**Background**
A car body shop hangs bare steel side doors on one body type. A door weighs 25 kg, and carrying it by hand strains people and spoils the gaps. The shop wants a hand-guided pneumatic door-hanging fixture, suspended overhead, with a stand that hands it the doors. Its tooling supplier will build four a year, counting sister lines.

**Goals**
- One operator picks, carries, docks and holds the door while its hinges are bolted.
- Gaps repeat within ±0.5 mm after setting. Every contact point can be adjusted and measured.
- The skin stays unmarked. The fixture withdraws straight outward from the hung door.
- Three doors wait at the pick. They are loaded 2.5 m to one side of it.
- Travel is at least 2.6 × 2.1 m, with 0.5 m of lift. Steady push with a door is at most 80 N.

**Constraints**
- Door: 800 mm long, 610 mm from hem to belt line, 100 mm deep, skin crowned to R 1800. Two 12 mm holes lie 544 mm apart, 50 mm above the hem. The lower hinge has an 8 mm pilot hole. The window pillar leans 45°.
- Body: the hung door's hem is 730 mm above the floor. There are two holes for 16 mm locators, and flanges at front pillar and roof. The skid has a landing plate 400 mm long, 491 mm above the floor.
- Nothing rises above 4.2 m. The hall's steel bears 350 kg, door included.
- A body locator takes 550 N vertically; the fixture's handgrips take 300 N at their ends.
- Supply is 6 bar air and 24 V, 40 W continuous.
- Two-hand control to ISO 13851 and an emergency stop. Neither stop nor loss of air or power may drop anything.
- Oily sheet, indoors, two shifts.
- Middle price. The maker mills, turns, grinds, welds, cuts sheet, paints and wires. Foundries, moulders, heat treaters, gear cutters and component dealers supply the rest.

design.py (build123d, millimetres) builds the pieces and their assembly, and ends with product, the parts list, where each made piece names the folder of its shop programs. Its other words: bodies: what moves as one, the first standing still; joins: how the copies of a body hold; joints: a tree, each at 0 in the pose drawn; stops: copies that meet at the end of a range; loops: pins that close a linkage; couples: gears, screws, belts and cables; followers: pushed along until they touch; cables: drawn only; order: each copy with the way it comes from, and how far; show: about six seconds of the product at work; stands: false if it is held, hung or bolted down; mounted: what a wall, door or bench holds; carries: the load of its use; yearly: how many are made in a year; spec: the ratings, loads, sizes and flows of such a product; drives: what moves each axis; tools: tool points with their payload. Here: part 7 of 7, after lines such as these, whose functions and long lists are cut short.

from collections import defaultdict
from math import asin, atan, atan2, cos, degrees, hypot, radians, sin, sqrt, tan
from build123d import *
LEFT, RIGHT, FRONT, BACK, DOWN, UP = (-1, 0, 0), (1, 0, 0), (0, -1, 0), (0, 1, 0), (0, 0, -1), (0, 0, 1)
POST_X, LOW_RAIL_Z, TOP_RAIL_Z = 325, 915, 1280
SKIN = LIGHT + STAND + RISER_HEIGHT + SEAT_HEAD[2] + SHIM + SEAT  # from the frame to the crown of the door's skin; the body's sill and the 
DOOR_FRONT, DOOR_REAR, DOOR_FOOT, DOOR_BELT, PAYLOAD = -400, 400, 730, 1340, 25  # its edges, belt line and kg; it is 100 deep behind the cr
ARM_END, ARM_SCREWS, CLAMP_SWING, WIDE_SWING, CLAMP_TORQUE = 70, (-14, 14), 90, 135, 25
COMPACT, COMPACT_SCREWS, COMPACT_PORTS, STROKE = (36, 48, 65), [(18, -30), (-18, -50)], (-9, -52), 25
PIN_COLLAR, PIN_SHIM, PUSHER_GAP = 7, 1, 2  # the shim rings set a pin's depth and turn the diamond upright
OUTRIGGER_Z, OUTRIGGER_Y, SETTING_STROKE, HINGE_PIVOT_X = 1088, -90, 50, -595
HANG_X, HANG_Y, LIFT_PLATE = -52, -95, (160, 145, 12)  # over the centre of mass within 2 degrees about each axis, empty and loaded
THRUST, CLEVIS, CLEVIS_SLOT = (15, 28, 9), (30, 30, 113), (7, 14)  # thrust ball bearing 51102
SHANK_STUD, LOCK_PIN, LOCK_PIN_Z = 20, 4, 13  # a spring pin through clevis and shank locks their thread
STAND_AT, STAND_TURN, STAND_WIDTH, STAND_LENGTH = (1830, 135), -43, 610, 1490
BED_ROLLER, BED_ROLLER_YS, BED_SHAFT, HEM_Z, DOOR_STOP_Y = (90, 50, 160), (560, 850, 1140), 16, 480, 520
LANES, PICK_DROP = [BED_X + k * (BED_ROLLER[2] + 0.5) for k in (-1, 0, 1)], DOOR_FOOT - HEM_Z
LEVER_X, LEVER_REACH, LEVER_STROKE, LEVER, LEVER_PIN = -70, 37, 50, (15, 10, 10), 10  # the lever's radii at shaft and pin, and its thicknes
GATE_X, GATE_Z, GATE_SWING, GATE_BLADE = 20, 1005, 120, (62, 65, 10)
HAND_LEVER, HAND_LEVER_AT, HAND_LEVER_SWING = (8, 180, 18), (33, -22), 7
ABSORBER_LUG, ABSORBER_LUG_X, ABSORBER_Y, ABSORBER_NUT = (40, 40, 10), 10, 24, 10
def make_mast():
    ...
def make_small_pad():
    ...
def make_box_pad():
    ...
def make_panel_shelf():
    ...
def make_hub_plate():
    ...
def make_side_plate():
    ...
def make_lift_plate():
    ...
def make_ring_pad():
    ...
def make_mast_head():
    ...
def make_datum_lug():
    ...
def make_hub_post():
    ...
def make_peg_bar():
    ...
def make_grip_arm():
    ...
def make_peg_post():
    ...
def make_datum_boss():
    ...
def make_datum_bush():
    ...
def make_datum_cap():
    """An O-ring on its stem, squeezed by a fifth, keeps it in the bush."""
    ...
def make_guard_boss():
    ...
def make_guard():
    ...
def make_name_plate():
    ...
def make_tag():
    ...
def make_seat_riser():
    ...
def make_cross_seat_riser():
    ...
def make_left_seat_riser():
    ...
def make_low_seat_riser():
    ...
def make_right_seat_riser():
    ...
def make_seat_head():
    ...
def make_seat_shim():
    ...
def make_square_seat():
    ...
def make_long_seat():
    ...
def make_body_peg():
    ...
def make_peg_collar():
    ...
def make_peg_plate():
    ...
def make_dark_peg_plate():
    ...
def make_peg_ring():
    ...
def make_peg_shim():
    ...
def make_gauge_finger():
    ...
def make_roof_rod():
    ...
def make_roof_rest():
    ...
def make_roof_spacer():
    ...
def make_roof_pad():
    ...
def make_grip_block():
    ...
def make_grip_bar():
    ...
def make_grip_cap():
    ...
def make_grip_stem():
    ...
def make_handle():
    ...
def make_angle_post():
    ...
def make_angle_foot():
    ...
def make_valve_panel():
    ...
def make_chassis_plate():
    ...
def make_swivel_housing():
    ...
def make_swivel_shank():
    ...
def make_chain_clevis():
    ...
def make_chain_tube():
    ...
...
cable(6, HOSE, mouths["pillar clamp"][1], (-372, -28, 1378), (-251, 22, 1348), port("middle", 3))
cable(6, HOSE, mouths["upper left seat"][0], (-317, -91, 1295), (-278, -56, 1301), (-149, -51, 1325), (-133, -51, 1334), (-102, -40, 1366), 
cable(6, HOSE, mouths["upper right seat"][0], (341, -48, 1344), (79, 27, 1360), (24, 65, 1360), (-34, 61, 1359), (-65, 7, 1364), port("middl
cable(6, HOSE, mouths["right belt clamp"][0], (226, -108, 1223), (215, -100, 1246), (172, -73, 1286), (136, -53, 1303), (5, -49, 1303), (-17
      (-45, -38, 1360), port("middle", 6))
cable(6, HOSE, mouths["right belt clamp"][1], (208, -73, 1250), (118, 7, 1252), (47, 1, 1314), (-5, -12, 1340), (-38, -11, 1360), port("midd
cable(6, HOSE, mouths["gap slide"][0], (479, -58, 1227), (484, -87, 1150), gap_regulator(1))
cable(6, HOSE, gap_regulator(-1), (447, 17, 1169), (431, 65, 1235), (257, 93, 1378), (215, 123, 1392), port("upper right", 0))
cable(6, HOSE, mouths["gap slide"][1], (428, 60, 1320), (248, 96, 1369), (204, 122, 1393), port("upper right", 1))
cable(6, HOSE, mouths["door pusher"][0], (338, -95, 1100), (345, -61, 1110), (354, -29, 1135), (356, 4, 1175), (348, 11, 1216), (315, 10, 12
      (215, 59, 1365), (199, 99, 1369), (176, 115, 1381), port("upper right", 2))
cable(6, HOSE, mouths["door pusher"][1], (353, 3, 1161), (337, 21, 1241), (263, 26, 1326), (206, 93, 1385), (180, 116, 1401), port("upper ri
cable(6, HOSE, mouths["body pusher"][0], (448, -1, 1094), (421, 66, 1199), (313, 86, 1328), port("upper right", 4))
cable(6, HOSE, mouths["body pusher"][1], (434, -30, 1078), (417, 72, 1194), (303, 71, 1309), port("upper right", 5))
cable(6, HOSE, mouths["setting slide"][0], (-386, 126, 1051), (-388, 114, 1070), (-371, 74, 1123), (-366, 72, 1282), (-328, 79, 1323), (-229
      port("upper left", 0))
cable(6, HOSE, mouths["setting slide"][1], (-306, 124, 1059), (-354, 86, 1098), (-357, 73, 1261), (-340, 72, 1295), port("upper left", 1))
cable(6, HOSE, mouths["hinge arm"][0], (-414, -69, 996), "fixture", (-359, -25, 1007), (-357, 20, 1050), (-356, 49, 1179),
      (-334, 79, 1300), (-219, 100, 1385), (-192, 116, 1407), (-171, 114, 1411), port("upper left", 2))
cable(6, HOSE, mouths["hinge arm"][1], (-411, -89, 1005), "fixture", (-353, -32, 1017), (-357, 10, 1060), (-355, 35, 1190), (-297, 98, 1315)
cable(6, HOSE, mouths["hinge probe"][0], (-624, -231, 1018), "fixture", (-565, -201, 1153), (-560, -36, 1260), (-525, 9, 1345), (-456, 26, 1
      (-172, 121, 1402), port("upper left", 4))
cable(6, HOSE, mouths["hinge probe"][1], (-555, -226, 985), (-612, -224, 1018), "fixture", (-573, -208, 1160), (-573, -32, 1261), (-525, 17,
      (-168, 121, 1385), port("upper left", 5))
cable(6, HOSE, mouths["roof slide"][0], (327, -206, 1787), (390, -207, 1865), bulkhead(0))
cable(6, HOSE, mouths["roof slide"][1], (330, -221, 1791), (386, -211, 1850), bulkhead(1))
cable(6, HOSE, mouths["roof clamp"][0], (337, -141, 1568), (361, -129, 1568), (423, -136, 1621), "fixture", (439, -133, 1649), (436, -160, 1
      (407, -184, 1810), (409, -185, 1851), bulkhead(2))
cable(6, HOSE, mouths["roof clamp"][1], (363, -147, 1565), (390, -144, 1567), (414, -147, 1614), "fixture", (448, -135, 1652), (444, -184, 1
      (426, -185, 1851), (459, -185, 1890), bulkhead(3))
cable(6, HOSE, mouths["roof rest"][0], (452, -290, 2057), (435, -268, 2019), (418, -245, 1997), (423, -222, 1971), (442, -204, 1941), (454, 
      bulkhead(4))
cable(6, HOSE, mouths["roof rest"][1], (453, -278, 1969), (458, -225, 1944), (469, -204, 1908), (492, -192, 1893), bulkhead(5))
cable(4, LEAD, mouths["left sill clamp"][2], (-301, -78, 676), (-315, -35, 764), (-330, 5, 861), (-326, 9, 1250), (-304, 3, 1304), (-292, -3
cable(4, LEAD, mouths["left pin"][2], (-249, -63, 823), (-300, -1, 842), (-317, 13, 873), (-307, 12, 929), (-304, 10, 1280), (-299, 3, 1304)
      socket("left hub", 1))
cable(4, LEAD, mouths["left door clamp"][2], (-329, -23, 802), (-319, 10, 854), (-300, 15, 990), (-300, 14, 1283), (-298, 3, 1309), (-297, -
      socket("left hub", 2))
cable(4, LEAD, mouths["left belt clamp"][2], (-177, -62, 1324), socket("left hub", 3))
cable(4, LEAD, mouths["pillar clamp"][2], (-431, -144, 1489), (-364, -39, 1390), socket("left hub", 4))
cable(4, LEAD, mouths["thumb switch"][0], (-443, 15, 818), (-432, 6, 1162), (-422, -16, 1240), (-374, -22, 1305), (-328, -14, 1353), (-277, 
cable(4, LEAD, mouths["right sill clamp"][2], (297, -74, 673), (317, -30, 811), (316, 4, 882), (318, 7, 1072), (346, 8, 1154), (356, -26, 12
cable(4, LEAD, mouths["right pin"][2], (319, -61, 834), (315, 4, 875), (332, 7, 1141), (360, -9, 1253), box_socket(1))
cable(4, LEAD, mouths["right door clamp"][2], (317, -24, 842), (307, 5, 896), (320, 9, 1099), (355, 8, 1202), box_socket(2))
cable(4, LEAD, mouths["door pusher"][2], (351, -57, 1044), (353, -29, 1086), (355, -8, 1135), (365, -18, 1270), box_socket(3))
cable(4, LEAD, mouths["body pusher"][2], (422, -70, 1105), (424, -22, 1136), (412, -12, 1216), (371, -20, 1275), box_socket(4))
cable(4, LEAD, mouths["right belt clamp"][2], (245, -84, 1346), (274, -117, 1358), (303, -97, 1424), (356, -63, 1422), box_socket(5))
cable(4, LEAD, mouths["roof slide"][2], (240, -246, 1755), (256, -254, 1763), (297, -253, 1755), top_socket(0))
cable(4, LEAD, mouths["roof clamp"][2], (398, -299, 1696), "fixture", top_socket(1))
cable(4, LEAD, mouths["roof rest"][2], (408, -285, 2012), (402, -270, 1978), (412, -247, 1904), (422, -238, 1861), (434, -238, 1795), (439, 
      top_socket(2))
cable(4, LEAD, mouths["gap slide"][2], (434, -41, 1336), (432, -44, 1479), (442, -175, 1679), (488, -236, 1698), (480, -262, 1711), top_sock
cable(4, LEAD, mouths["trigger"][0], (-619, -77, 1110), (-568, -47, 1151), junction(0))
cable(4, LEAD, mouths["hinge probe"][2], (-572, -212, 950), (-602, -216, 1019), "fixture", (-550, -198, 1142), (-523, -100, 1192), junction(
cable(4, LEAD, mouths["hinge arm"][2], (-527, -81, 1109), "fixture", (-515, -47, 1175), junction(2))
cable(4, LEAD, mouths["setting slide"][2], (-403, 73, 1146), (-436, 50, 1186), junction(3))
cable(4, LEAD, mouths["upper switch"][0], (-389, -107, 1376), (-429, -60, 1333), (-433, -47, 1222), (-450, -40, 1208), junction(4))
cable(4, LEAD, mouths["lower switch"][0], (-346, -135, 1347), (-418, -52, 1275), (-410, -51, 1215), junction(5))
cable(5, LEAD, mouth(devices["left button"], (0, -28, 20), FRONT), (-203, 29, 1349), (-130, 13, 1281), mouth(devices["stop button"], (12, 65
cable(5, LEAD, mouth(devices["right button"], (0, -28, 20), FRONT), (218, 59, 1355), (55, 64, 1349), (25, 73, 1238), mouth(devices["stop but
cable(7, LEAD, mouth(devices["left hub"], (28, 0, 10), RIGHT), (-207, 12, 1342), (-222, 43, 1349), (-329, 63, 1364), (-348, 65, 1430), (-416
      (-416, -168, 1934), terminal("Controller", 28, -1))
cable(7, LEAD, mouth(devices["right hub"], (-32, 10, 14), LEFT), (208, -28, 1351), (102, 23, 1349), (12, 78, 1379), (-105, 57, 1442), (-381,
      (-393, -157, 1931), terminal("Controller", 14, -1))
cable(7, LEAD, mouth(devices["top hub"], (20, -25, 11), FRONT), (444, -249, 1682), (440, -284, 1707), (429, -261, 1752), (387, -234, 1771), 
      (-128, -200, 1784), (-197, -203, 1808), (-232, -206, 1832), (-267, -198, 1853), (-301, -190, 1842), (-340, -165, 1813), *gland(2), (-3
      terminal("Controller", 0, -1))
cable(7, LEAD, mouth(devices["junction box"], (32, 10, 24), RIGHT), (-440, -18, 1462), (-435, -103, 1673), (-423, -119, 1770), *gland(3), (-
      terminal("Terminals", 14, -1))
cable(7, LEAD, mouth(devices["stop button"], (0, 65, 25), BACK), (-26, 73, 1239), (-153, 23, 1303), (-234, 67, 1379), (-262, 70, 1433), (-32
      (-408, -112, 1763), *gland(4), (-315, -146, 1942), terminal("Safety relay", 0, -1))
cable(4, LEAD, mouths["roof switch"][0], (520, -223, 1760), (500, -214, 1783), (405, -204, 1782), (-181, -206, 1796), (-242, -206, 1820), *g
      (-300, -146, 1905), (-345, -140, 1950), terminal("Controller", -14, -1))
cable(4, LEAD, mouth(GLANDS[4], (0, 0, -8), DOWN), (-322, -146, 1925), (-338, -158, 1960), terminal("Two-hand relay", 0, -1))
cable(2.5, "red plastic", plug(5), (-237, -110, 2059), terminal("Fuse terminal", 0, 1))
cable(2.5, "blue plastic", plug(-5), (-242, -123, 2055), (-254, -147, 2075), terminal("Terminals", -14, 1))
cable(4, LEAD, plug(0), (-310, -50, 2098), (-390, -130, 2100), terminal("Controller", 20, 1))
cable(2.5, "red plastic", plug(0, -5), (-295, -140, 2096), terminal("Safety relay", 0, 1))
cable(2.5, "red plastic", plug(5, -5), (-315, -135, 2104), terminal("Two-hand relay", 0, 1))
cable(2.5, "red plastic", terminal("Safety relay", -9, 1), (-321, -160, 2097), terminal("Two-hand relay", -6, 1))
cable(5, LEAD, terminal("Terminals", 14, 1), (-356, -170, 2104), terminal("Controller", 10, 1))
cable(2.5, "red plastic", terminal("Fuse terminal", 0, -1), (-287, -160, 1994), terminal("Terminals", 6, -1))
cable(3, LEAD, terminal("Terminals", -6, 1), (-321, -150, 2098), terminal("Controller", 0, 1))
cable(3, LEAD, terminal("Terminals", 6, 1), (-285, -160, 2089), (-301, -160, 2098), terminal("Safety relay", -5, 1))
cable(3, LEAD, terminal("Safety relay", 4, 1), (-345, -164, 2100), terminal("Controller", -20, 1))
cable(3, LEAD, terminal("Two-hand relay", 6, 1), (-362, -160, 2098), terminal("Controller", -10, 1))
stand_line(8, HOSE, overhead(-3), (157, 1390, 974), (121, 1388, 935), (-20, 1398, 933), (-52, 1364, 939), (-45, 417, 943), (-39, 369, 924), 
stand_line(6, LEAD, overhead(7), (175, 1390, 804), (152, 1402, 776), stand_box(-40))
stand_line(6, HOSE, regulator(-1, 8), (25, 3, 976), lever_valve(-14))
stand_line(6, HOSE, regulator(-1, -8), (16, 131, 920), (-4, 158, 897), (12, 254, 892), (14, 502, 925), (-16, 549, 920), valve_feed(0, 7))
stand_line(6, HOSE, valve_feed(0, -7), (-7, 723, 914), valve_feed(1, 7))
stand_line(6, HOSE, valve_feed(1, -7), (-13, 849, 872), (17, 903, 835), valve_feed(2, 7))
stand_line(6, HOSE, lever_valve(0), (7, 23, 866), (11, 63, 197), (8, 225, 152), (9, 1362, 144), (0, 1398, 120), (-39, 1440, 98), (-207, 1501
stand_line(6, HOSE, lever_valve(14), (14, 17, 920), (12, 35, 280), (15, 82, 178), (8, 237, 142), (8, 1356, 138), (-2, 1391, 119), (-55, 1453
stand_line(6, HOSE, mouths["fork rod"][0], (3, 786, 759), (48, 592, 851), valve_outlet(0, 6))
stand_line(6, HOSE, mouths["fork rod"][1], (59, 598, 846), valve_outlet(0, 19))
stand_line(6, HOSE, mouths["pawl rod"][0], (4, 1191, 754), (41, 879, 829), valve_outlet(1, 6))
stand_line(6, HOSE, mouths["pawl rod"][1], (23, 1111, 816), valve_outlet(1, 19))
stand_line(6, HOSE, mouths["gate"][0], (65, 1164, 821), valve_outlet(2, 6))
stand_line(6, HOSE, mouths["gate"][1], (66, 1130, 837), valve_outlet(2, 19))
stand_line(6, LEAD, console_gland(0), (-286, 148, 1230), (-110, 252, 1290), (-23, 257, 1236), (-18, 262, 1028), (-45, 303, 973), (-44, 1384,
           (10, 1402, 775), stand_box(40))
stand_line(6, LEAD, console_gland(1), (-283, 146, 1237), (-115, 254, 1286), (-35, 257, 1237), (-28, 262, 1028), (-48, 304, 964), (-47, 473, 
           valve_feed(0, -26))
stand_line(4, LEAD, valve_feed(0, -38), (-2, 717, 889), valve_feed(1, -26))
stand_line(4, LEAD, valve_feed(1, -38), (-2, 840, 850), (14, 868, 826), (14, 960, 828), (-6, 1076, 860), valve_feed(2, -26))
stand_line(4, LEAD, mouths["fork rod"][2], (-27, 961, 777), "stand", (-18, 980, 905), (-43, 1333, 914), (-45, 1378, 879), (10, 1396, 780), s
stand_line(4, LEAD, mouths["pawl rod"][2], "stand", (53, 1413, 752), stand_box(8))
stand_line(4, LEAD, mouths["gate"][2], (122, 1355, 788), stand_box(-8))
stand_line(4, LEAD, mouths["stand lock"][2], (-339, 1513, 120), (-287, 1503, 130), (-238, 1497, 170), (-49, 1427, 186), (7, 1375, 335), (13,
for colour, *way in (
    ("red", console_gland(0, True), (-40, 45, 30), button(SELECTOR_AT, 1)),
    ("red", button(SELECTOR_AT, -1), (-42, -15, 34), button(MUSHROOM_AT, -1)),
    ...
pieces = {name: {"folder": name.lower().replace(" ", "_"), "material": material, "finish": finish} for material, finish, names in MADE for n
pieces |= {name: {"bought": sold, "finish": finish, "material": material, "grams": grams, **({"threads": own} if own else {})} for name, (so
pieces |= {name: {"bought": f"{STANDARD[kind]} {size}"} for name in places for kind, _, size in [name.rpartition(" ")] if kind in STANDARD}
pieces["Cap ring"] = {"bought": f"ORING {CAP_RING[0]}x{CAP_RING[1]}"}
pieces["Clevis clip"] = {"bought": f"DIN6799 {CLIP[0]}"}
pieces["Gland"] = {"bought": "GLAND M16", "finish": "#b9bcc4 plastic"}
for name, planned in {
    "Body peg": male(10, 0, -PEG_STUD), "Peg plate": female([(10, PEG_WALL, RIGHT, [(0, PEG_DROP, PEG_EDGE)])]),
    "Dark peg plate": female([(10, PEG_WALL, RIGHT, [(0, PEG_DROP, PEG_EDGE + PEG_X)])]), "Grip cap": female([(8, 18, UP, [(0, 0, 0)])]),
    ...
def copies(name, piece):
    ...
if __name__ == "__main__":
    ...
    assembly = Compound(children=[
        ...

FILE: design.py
        *copies("Datum lug", make_datum_lug()),  # Datum lug
        *copies("Peg post", make_peg_post()),  # Peg post
        *copies("Peg shim", make_peg_shim()),  # Peg shim
        *copies("Peg ring", make_peg_ring()),  # Peg ring
        *copies("Dark peg plate", make_dark_peg_plate()),  # Dark peg plate
        *copies("Body peg", make_body_peg()),  # Body peg
        *copies("Peg plate", make_peg_plate()),  # Peg plate
        *copies("Peg collar", make_peg_collar()),  # Peg collar
        *copies("Spring pin", make_spring_pin(6, 36)),  # Spring pin
        *copies("Gauge finger", make_gauge_finger()),  # Gauge finger
        *copies("Peg bar", make_peg_bar()),  # Peg bar
        *copies("Seat riser", make_seat_riser()),  # Seat riser
        *copies("Seat head", make_seat_head()),  # Seat head
        *copies("Seat shim", make_seat_shim()),  # Seat shim
        *copies("Square seat", make_square_seat()),  # Square seat
        *copies("Vacuum cup", make_cup()),  # Vacuum cup
        *copies("Cup stem", make_cup_stem()),  # Cup stem
        *copies("Long seat", make_long_seat()),  # Long seat
        *copies("Low seat riser", make_low_seat_riser()),  # Low seat riser
        *copies("Cross seat riser", make_cross_seat_riser()),  # Cross seat riser
        *copies("Left seat riser", make_left_seat_riser()),  # Left seat riser
        *copies("Right seat riser", make_right_seat_riser()),  # Right seat riser
        *copies("Datum boss", make_datum_boss()),  # Datum boss
        *copies("Datum bush", make_datum_bush()),  # Datum bush
        *copies("Datum cap", make_datum_cap()),  # Datum cap
        *copies("Cap ring", make_cap_ring()),  # Cap ring
        *copies("Tag", make_tag()),  # Tag
        *copies("Name plate", make_name_plate()),  # Name plate
        *copies("Guard boss", make_guard_boss()),  # Guard boss
        *copies("Guard", make_guard()),  # Guard
        *copies("Side plate", make_side_plate()),  # Side plate
        *copies("Grip arm", make_grip_arm()),  # Grip arm
        *copies("Grip block", make_grip_block()),  # Grip block
        *copies("Grip bar", make_grip_bar()),  # Grip bar
        *copies("Grip sleeve", make_grip_sleeve()),  # Grip sleeve
        *copies("Grip cap", make_grip_cap()),  # Grip cap
        *copies("Trigger", make_trigger()),  # Trigger
        *copies("Grip stem", make_grip_stem()),  # Grip stem
        *copies("Hand grip", make_hand_grip()),  # Hand grip
        *copies("Thumb collar", make_thumb_collar()),  # Thumb collar
        *copies("Thumb lever", make_thumb_lever()),  # Thumb lever
        *copies("Handle", make_handle()),  # Handle
        *copies("Hub plate", make_hub_plate()),  # Hub plate
        *copies("Palm button", make_palm_button()),  # Palm button
        *copies("Distributor pad", make_box_pad()),  # Distributor pad
        *copies("Air distributor", make_air_distributor()),  # Air distributor
        *copies("Stop button", make_stop_button()),  # Stop button
        *copies("Sensor hub", make_sensor_hub()),  # Sensor hub
        *copies("Hub plugs", make_hub_plugs()),  # Hub plugs
        *copies("Long hub", make_long_hub()),  # Long hub
        *copies("Hub post", make_hub_post()),  # Hub post
        *copies("Sensor box", make_sensor_box()),  # Sensor box
        *copies("Junction box", make_junction_box()),  # Junction box
        *copies("Hand valve", make_hand_valve()),  # Hand valve
        *copies("Mast", make_mast()),  # Mast
        *copies("Mast head", make_mast_head()),  # Mast head
        *copies("Roof rod", make_roof_rod()),  # Roof rod
        *copies("Roof rest", make_roof_rest()),  # Roof rest
        *copies("Roof spacer", make_roof_spacer()),  # Roof spacer
        *copies("Roof pad", make_roof_pad()),  # Roof pad
        *copies("Horn", make_horn()),  # Horn
        *copies("Ring pad", make_ring_pad()),  # Ring pad
        *copies("Hoist ring", make_hoist_ring()),  # Hoist ring
        *copies("Post pad", make_small_pad()),  # Post pad
        *copies("Angle foot", make_angle_foot()),  # Angle foot
        *copies("Angle post", make_angle_post()),  # Angle post
        *copies("Panel shelf", make_panel_shelf()),  # Panel shelf
        *copies("Box", make_box()),  # Box
        *copies("Gland", make_gland()),  # Gland
        *copies("Power plug", make_power_plug()),  # Power plug
        *copies("Chassis plate", make_chassis_plate()),  # Chassis plate
        *copies("Mounting rail", make_din_rail()),  # Mounting rail
        *copies("Terminals", make_terminals()),  # Terminals
        *copies("Fuse terminal", make_fuse_terminal()),  # Fuse terminal
        *copies("Safety relay", make_safety_relay()),  # Safety relay
        *copies("Two-hand relay", make_two_hand_relay()),  # Two-hand relay
        *copies("Controller", make_controller()),  # Controller
        *copies("Lid", make_lid()),  # Lid
        *copies("Valve panel", make_valve_panel()),  # Valve panel
        *copies("Valve island", make_valve_island()),  # Valve island
        *copies("Service unit", make_service_unit()),  # Service unit
        *copies("Shut-off knob", make_shut_off_knob()),  # Shut-off knob
        *copies("Regulator knob", make_regulator_knob()),  # Regulator knob
        *copies("Solenoid", make_solenoid()),  # Solenoid
        *copies("Gauge", make_gauge()),  # Gauge
        *copies("Silencer", make_silencer()),  # Silencer
        *copies("Ejector", make_ejector()),  # Ejector
        *copies("Logic valve", make_logic_valve()),  # Logic valve
        *copies("Memory valve", make_memory_valve()),  # Memory valve
        *copies("Bulkhead", make_bulkhead()),  # Bulkhead
        *copies("Bulkhead nut", make_bulkhead_nut()),  # Bulkhead nut
        *copies("Lift plate", make_lift_plate()),  # Lift plate
        *copies("Swivel housing", make_swivel_housing()),  # Swivel housing
        *copies("Swivel bush", make_swivel_bush()),  # Swivel bush
        *copies("Thrust housing ring", make_thrust_housing_ring()),  # Thrust housing ring
        *copies("Thrust shaft ring", make_thrust_shaft_ring()),  # Thrust shaft ring
        *copies("Swivel shank", make_swivel_shank()),  # Swivel shank
        *copies("Chain clevis", make_chain_clevis()),  # Chain clevis
        *copies("Lock pin", make_spring_pin(LOCK_PIN, CLEVIS[0])),  # Lock pin
        *copies("Load pin", make_load_pin()),  # Load pin
        *copies("Cradle floor", make_cradle_floor()),  # Cradle floor
        *copies("Cradle side", make_cradle_side()),  # Cradle side
        *copies("Cradle top", make_cradle_top()),  # Cradle top
        *copies("Chain tube", make_chain_tube()),  # Chain tube
        *copies("Tube flange", make_tube_flange()),  # Tube flange
        *copies("Chain guide", make_chain_guide()),  # Chain guide
        *copies("Balancer", make_balancer()),  # Balancer
        *copies("Balancer drum", make_drum()),  # Balancer drum
        *copies("Fall arrester", make_reel()),  # Fall arrester
        *copies("Trolley", make_trolley()),  # Trolley
        *copies("Trolley saddle", make_trolley_saddle()),  # Trolley saddle
        *copies("End truck", make_end_truck()),  # End truck
        *copies("Floating truck", make_floating_truck()),  # Floating truck
        *copies("Bridge rail", make_bridge_rail()),  # Bridge rail
        *copies("End stop", make_end_stop()),  # End stop
        *copies("Tow plate", make_tow_plate()),  # Tow plate
        *copies("Tow arm", make_tow_arm()),  # Tow arm
        *copies("Tow post", make_tow_post()),  # Tow post
        *copies("Runway rail", make_runway_rail()),  # Runway rail
        *copies("Chain", make_chain()),  # Chain
        *copies("Floor rail", make_floor_rail()),  # Floor rail
        *copies("Floor post", make_floor_post()),  # Floor post
        *copies("Floor foot", make_floor_foot()),  # Floor foot
        *copies("Rail stop", make_rail_stop()),  # Rail stop
        *copies("Deck end", make_deck_end()),  # Deck end
        *copies("Deck rail", make_deck_rail()),  # Deck rail
        *copies("Deck tie", make_deck_tie()),  # Deck tie
        *copies("Castor plate", make_castor_plate()),  # Castor plate
        *copies("Castor fork", make_castor_fork()),  # Castor fork
        *copies("Castor wheel", make_castor_wheel()),  # Castor wheel
        *copies("Tall post", make_tall_post()),  # Tall post
        *copies("Short post", make_short_post()),  # Short post
        *copies("Side rail", make_side_rail()),  # Side rail
        *copies("Side tie", make_side_tie()),  # Side tie
        *copies("Link tie", make_link_tie()),  # Link tie
        *copies("Knee brace", make_knee_brace()),  # Knee brace
        *copies("Short tie", make_short_tie()),  # Short tie
        *copies("Top arm", make_top_arm()),  # Top arm
        *copies("Long brace", make_long_brace()),  # Long brace
        *copies("Brace tie", make_brace_tie()),  # Brace tie
        *copies("Pole", make_pole()),  # Pole
        *copies("Lock plate", make_lock_plate()),  # Lock plate
        *copies("Shoe", make_shoe()),  # Shoe
        *copies("Absorber lug", make_absorber_lug()),  # Absorber lug
        *copies("Absorber case", make_absorber_case()),  # Absorber case
        *copies("Absorber rod", make_absorber_rod()),  # Absorber rod
        *copies("Track roller", make_track_roller()),  # Track roller
        *copies("Stand regulator", make_stand_regulator()),  # Stand regulator
        *copies("Stand knob", make_stand_knob()),  # Stand knob
        *copies("Stand box", make_stand_box()),  # Stand box
        *copies("Console lug", make_console_lug()),  # Console lug
        *copies("Arm pad", make_arm_pad()),  # Arm pad
        *copies("Chute foot", make_chute_foot()),  # Chute foot
        *copies("Chute gusset", make_chute_gusset()),  # Chute gusset
        *copies("Chute bracket", make_chute_bracket()),  # Chute bracket
        *copies("Chute", make_chute()),  # Chute
        *copies("Chute pad", make_chute_pad()),  # Chute pad
        *copies("Bed leg", make_bed_leg()),  # Bed leg
        *copies("Bed side", make_bed_side()),  # Bed side
        *copies("Bed shaft", make_bed_shaft()),  # Bed shaft
        *copies("Bed roller", make_bed_roller()),  # Bed roller
        *copies("Edge roller", make_edge_roller()),  # Edge roller
        *copies("Bed tie", make_bed_tie()),  # Bed tie
        *copies("Low tie", make_low_tie()),  # Low tie
        *copies("Bed lug", make_bed_lug()),  # Bed lug
        *copies("Deck stub", make_deck_stub()),  # Deck stub
        *copies("Outer rail", make_outer_rail()),  # Outer rail
        *copies("Rail tie", make_rail_tie()),  # Rail tie
        *copies("Rear arm", make_rear_arm()),  # Rear arm
        *copies("Bracket stub", make_bracket_stub()),  # Bracket stub
        *copies("Guide bracket", make_guide_bracket()),  # Guide bracket
        *copies("Castor shelf", make_castor_shelf()),  # Castor shelf
        *copies("Shelf gusset", make_shelf_gusset()),  # Shelf gusset
        *copies("Guard lug", make_guard_lug()),  # Guard lug
        *copies("Low guard", make_low_guard()),  # Low guard
        *copies("Bumper", make_bumper()),  # Bumper
        *copies("Door stop", make_door_stop()),  # Door stop
        *copies("Pedestal pad", make_pedestal_pad()),  # Pedestal pad
        *copies("Pedestal", make_pedestal()),  # Pedestal
        *copies("Shaft bush", make_shaft_bush()),  # Shaft bush
        *copies("Lever shaft", make_lever_shaft()),  # Lever shaft
        *copies("Hem fork", make_hem_fork()),  # Hem fork
        *copies("Pawl", make_pawl()),  # Pawl
        *copies("Lever", make_lever()),  # Lever
        *copies("Hanger", make_hanger()),  # Hanger
        *copies("Lever cylinder", make_lever_case()),  # Lever cylinder
        *copies("Lever piston", make_lever_piston()),  # Lever piston
        *copies("Rod clevis", make_rod_clevis()),  # Rod clevis
        *copies("Clevis pin", make_clevis_pin()),  # Clevis pin
        *copies("Clevis clip", make_clevis_clip()),  # Clevis clip
        *copies("Gate blade", make_gate_blade()),  # Gate blade
        *copies("Gate finger", make_gate_finger()),  # Gate finger
        *copies("Gate pad", make_gate_pad()),  # Gate pad
        *copies("Solenoid valve", make_solenoid_valve()),  # Solenoid valve
        *copies("Lever plate", make_lever_plate()),  # Lever plate
        *copies("Grip post", make_grip_post()),  # Grip post
        *copies("Lever valve", make_lever_valve()),  # Lever valve
        *copies("Hand lever", make_hand_lever()),  # Hand lever
        *copies("Console box", make_console_box()),  # Console box
        *copies("Console panel", make_console_panel()),  # Console panel
        *copies("Mushroom button", make_mushroom_button()),  # Mushroom button
        *copies("Signal lamp", make_signal_lamp()),  # Signal lamp
        *copies("Push button", make_push_button()),  # Push button
        *copies("Selector", make_selector()),  # Selector
        *copies("Button nut", make_button_nut()),  # Button nut
        *copies("Dowel 5x16", make_dowel(5, 16)),  # Dowel 5x16
        *copies("Dowel 5x24", make_dowel(5, 24)),  # Dowel 5x24
        *copies("Dowel 5x30", make_dowel(5, 30)),  # Dowel 5x30
        *copies("Dowel 6x20", make_dowel(6, 20)),  # Dowel 6x20
        *copies("Dowel 6x32", make_dowel(6, 32)),  # Dowel 6x32
        *copies("Dowel 10x60", make_dowel(10, 60)),  # Dowel 10x60
        *copies("Insert M5x7", make_insert(5)),  # Insert M5x7
        *copies("Insert M8x8", make_insert(8)),  # Insert M8x8
        *copies("Lock nut M6", make_lock_nut(6)),  # Lock nut M6
        *copies("Lock nut M8", make_lock_nut(8)),  # Lock nut M8
        *copies("Lock nut M12", make_lock_nut(12)),  # Lock nut M12
        *copies("Nut M4", make_nut(4)),  # Nut M4
        *copies("Screw M3x12", make_cap_screw(3, 12)),  # Screw M3x12
        *copies("Screw M4x12", make_cap_screw(4, 12)),  # Screw M4x12
        *copies("Screw M4x20", make_cap_screw(4, 20)),  # Screw M4x20
        *copies("Screw M4x25", make_cap_screw(4, 25)),  # Screw M4x25
        *copies("Screw M4x40", make_cap_screw(4, 40)),  # Screw M4x40
        *copies("Screw M5x12", make_cap_screw(5, 12)),  # Screw M5x12
        *copies("Screw M5x20", make_cap_screw(5, 20)),  # Screw M5x20
        *copies("Screw M5x30", make_cap_screw(5, 30)),  # Screw M5x30
        *copies("Screw M5x50", make_cap_screw(5, 50)),  # Screw M5x50
        *copies("Screw M5x65", make_cap_screw(5, 65)),  # Screw M5x65
        *copies("Screw M5x70", make_cap_screw(5, 70)),  # Screw M5x70
        *copies("Screw M6x12", make_cap_screw(6, 12)),  # Screw M6x12
        *copies("Screw M6x16", make_cap_screw(6, 16)),  # Screw M6x16
        *copies("Screw M6x20", make_cap_screw(6, 20)),  # Screw M6x20
        *copies("Screw M6x25", make_cap_screw(6, 25)),  # Screw M6x25
        *copies("Screw M6x30", make_cap_screw(6, 30)),  # Screw M6x30
        *copies("Screw M6x35", make_cap_screw(6, 35)),  # Screw M6x35
        *copies("Screw M6x45", make_cap_screw(6, 45)),  # Screw M6x45
        *copies("Screw M8x16", make_cap_screw(8, 16)),  # Screw M8x16
        *copies("Screw M8x20", make_cap_screw(8, 20)),  # Screw M8x20
        *copies("Screw M8x25", make_cap_screw(8, 25)),  # Screw M8x25
        *copies("Screw M8x35", make_cap_screw(8, 35)),  # Screw M8x35
        *copies("Screw M8x80", make_cap_screw(8, 80)),  # Screw M8x80
        *copies("Screw M10x25", make_cap_screw(10, 25)),  # Screw M10x25
        *copies("Set screw M5x6", make_set_screw(5, 6)),  # Set screw M5x6
        *copies("Set screw M5x16", make_set_screw(5, 16)),  # Set screw M5x16
        *copies("Stud M6x25", make_stud(6, 25)),  # Stud M6x25
        *copies("Stud M8x30", make_stud(8, 30)),  # Stud M8x30
        *copies("Thin nut M10", make_nut(10, 5)),  # Thin nut M10
        *copies("Thin nut M10x1.25", make_nut(10, 5)),  # Thin nut M10x1.25
        *copies("Thin nut M16x1.5", make_nut(16, 8)),  # Thin nut M16x1.5
        *copies("Thin nut M20x1.5", make_nut(20, ABSORBER_NUT)),  # Thin nut M20x1.5
        *copies("Washer M6", make_washer(6)),  # Washer M6
        *copies("Washer M8", make_washer(8)),  # Washer M8
        *copies("Washer M16", make_washer(16)),  # Washer M16
    ])

HOOKS = {"left belt clamp": CLAMP_SWING, "right belt clamp": CLAMP_SWING}
CATCHES = {"left door clamp": CLAMP_SWING, "right door clamp": CLAMP_SWING}
BODY_CLAMPS = {f"{word} clamp": CLAMP_SWING for word in ("left sill", "right sill", "pillar")}
PINS, SLIDES = {"left pin": STROKE, "right pin": STROKE}, {"roof rest": STROKE, "gap slide": STROKE, "roof slide": STROKE}
STAND_HOLD, STAND_FREE = {"fork rod": LEVER_STROKE, "pawl rod": LEVER_STROKE, "gate": GATE_SWING}, {"hand lever": HAND_LEVER_SWING, "stand lock": -STROKE}

# The stand holds its doors and rolls to its lock. Pins and hooks take the door in the outer lane; forks and pawls drop, and the door rolls back out of its stop and is lifted
# over the rollers' rims. Beside the bed the catches close under it. They open again 200 short of the body, which stands at DOCK on the bridge: closed, they would only butt on its sill.
PICK_TURN, PICK_BACK, PICK_LIFT, DOCK = 90 + STAND_TURN, 40, 25, -400


def pick(gap, back=0):
    """Runway and bridge, with the seats that far from the door in the outer lane, and that far back along it."""
    x, y, _ = point(STAND_PLACE * Pos(LANES[0] - GROOVE - gap, DOOR_STOP_Y - DOOR_FRONT + back, 0) * Rot(0, 0, 90), (HANG_X, HANG_Y, 0))
    return {"runway": round(x - HANG_X, 1), "bridge": round(y - HANG_Y, 1)}


CLEAR_OF_STAND = {**pick(150), "runway": pick(150)["runway"] - 400}
product = {
    "name": "Hand-guided pneumatic door-hanging fixture",
    "yearly": 4,
    "pieces": pieces,
    "bodies": dict(bodies),
    "joins": joins,
    "joints": joints,
    "loops": loops,
    "stops": stops,
    "couples": [{"follows": "lift", "drive": "lift drum", "ratio": DRUM_STEP, "drum": "Balancer drum-1"}],
    "followers": followers,
    "drives": drives,
    "tools": [{"on": "Square seat-2", "at": [0, -SKIN, (LOW_RAIL_Z + TOP_RAIL_Z) / 2], "payload_kg": PAYLOAD}],
    "cables": cables,

    "order": order,
    "show": [
        {"move": {**STAND_FREE, "roof clamp": -CLAMP_SWING, "hinge arm": -WIDE_SWING}, "seconds": 0.4},
        {"move": {**CLEAR_OF_STAND, "lift drum": round(PICK_DROP / DRUM_STEP, 1), "swivel": PICK_TURN, "shuttle": 700}, "seconds": 1.0},
        {"move": STAND_HOLD, "seconds": 0.4},
        {"move": {"shuttle": 0}, "seconds": 0.5},
        {"move": {**pick(150), **dict.fromkeys(STAND_FREE, 0)}, "seconds": 0.4},
        {"move": pick(0), "seconds": 0.3},
        {"move": {**PINS, **HOOKS}, "seconds": 0.4},
        {"move": dict.fromkeys(STAND_HOLD, 0), "seconds": 0.3},
        {"move": {**pick(0, PICK_BACK), "lift drum": round((PICK_DROP - PICK_LIFT) / DRUM_STEP)}, "seconds": 0.3},
        {"move": pick(150, PICK_BACK), "seconds": 0.3},
        {"move": CATCHES, "seconds": 0.3},
        {"move": {**CLEAR_OF_STAND, "lift drum": -150}, "seconds": 0.4},
        {"move": {"runway": 0, "bridge": DOCK + 200, "lift drum": 0, "swivel": 0}, "seconds": 1.1},
        {"move": dict.fromkeys(CATCHES, 0), "seconds": 0.3},
        {"move": {"bridge": DOCK}, "seconds": 0.3},
        {"move": {**SLIDES, "hinge arm": 0}, "seconds": 0.4},
        {"move": {**BODY_CLAMPS, "roof clamp": 0, "setting slide": SETTING_STROKE, "hinge probe": STROKE}, "seconds": 0.5},
        {"move": {**dict.fromkeys([*PINS, *HOOKS, *BODY_CLAMPS, *SLIDES, "setting slide", "hinge probe"], 0), "roof clamp": -CLAMP_SWING}, "seconds": 0.5},
        {"move": {"door pusher": STROKE, "body pusher": STROKE, "bridge": DOCK + STROKE - PUSHER_GAP}, "seconds": 0.3},
        {"move": {"bridge": 0, "door pusher": 0, "body pusher": 0, "roof clamp": 0}, "seconds": 0.5},
    ],
    "stands": False,
    "mounted": ["Runway rail-1", "Runway rail-2", *floor_feet],  # by the hall's hangers and floor anchors
    "carries": [{"on": ["Round pin-1", "Diamond pin-1"], "newtons": 10 * PAYLOAD}],

    "spec": {
        "grams": 350000,
        "volts": 24,
        "watts": 40,
        "loads": [{"joint": "right door clamp", "newton_metres": CLAMP_TORQUE}, {"on": "Body peg-1", "newtons": 550, "way": list(UP)}, {"on": "Grip cap-1", "newtons": 300, "way": list(BACK)}],
        "flows": [{"of": "air", "bar": 0.7, "in": point(places["Cup stem"][0], (0, 0, 5)), "out": [a - 2 * b for a, b in zip(*mouths["upper left seat"][0][1:])], "bore": 2.5}],
    },
}
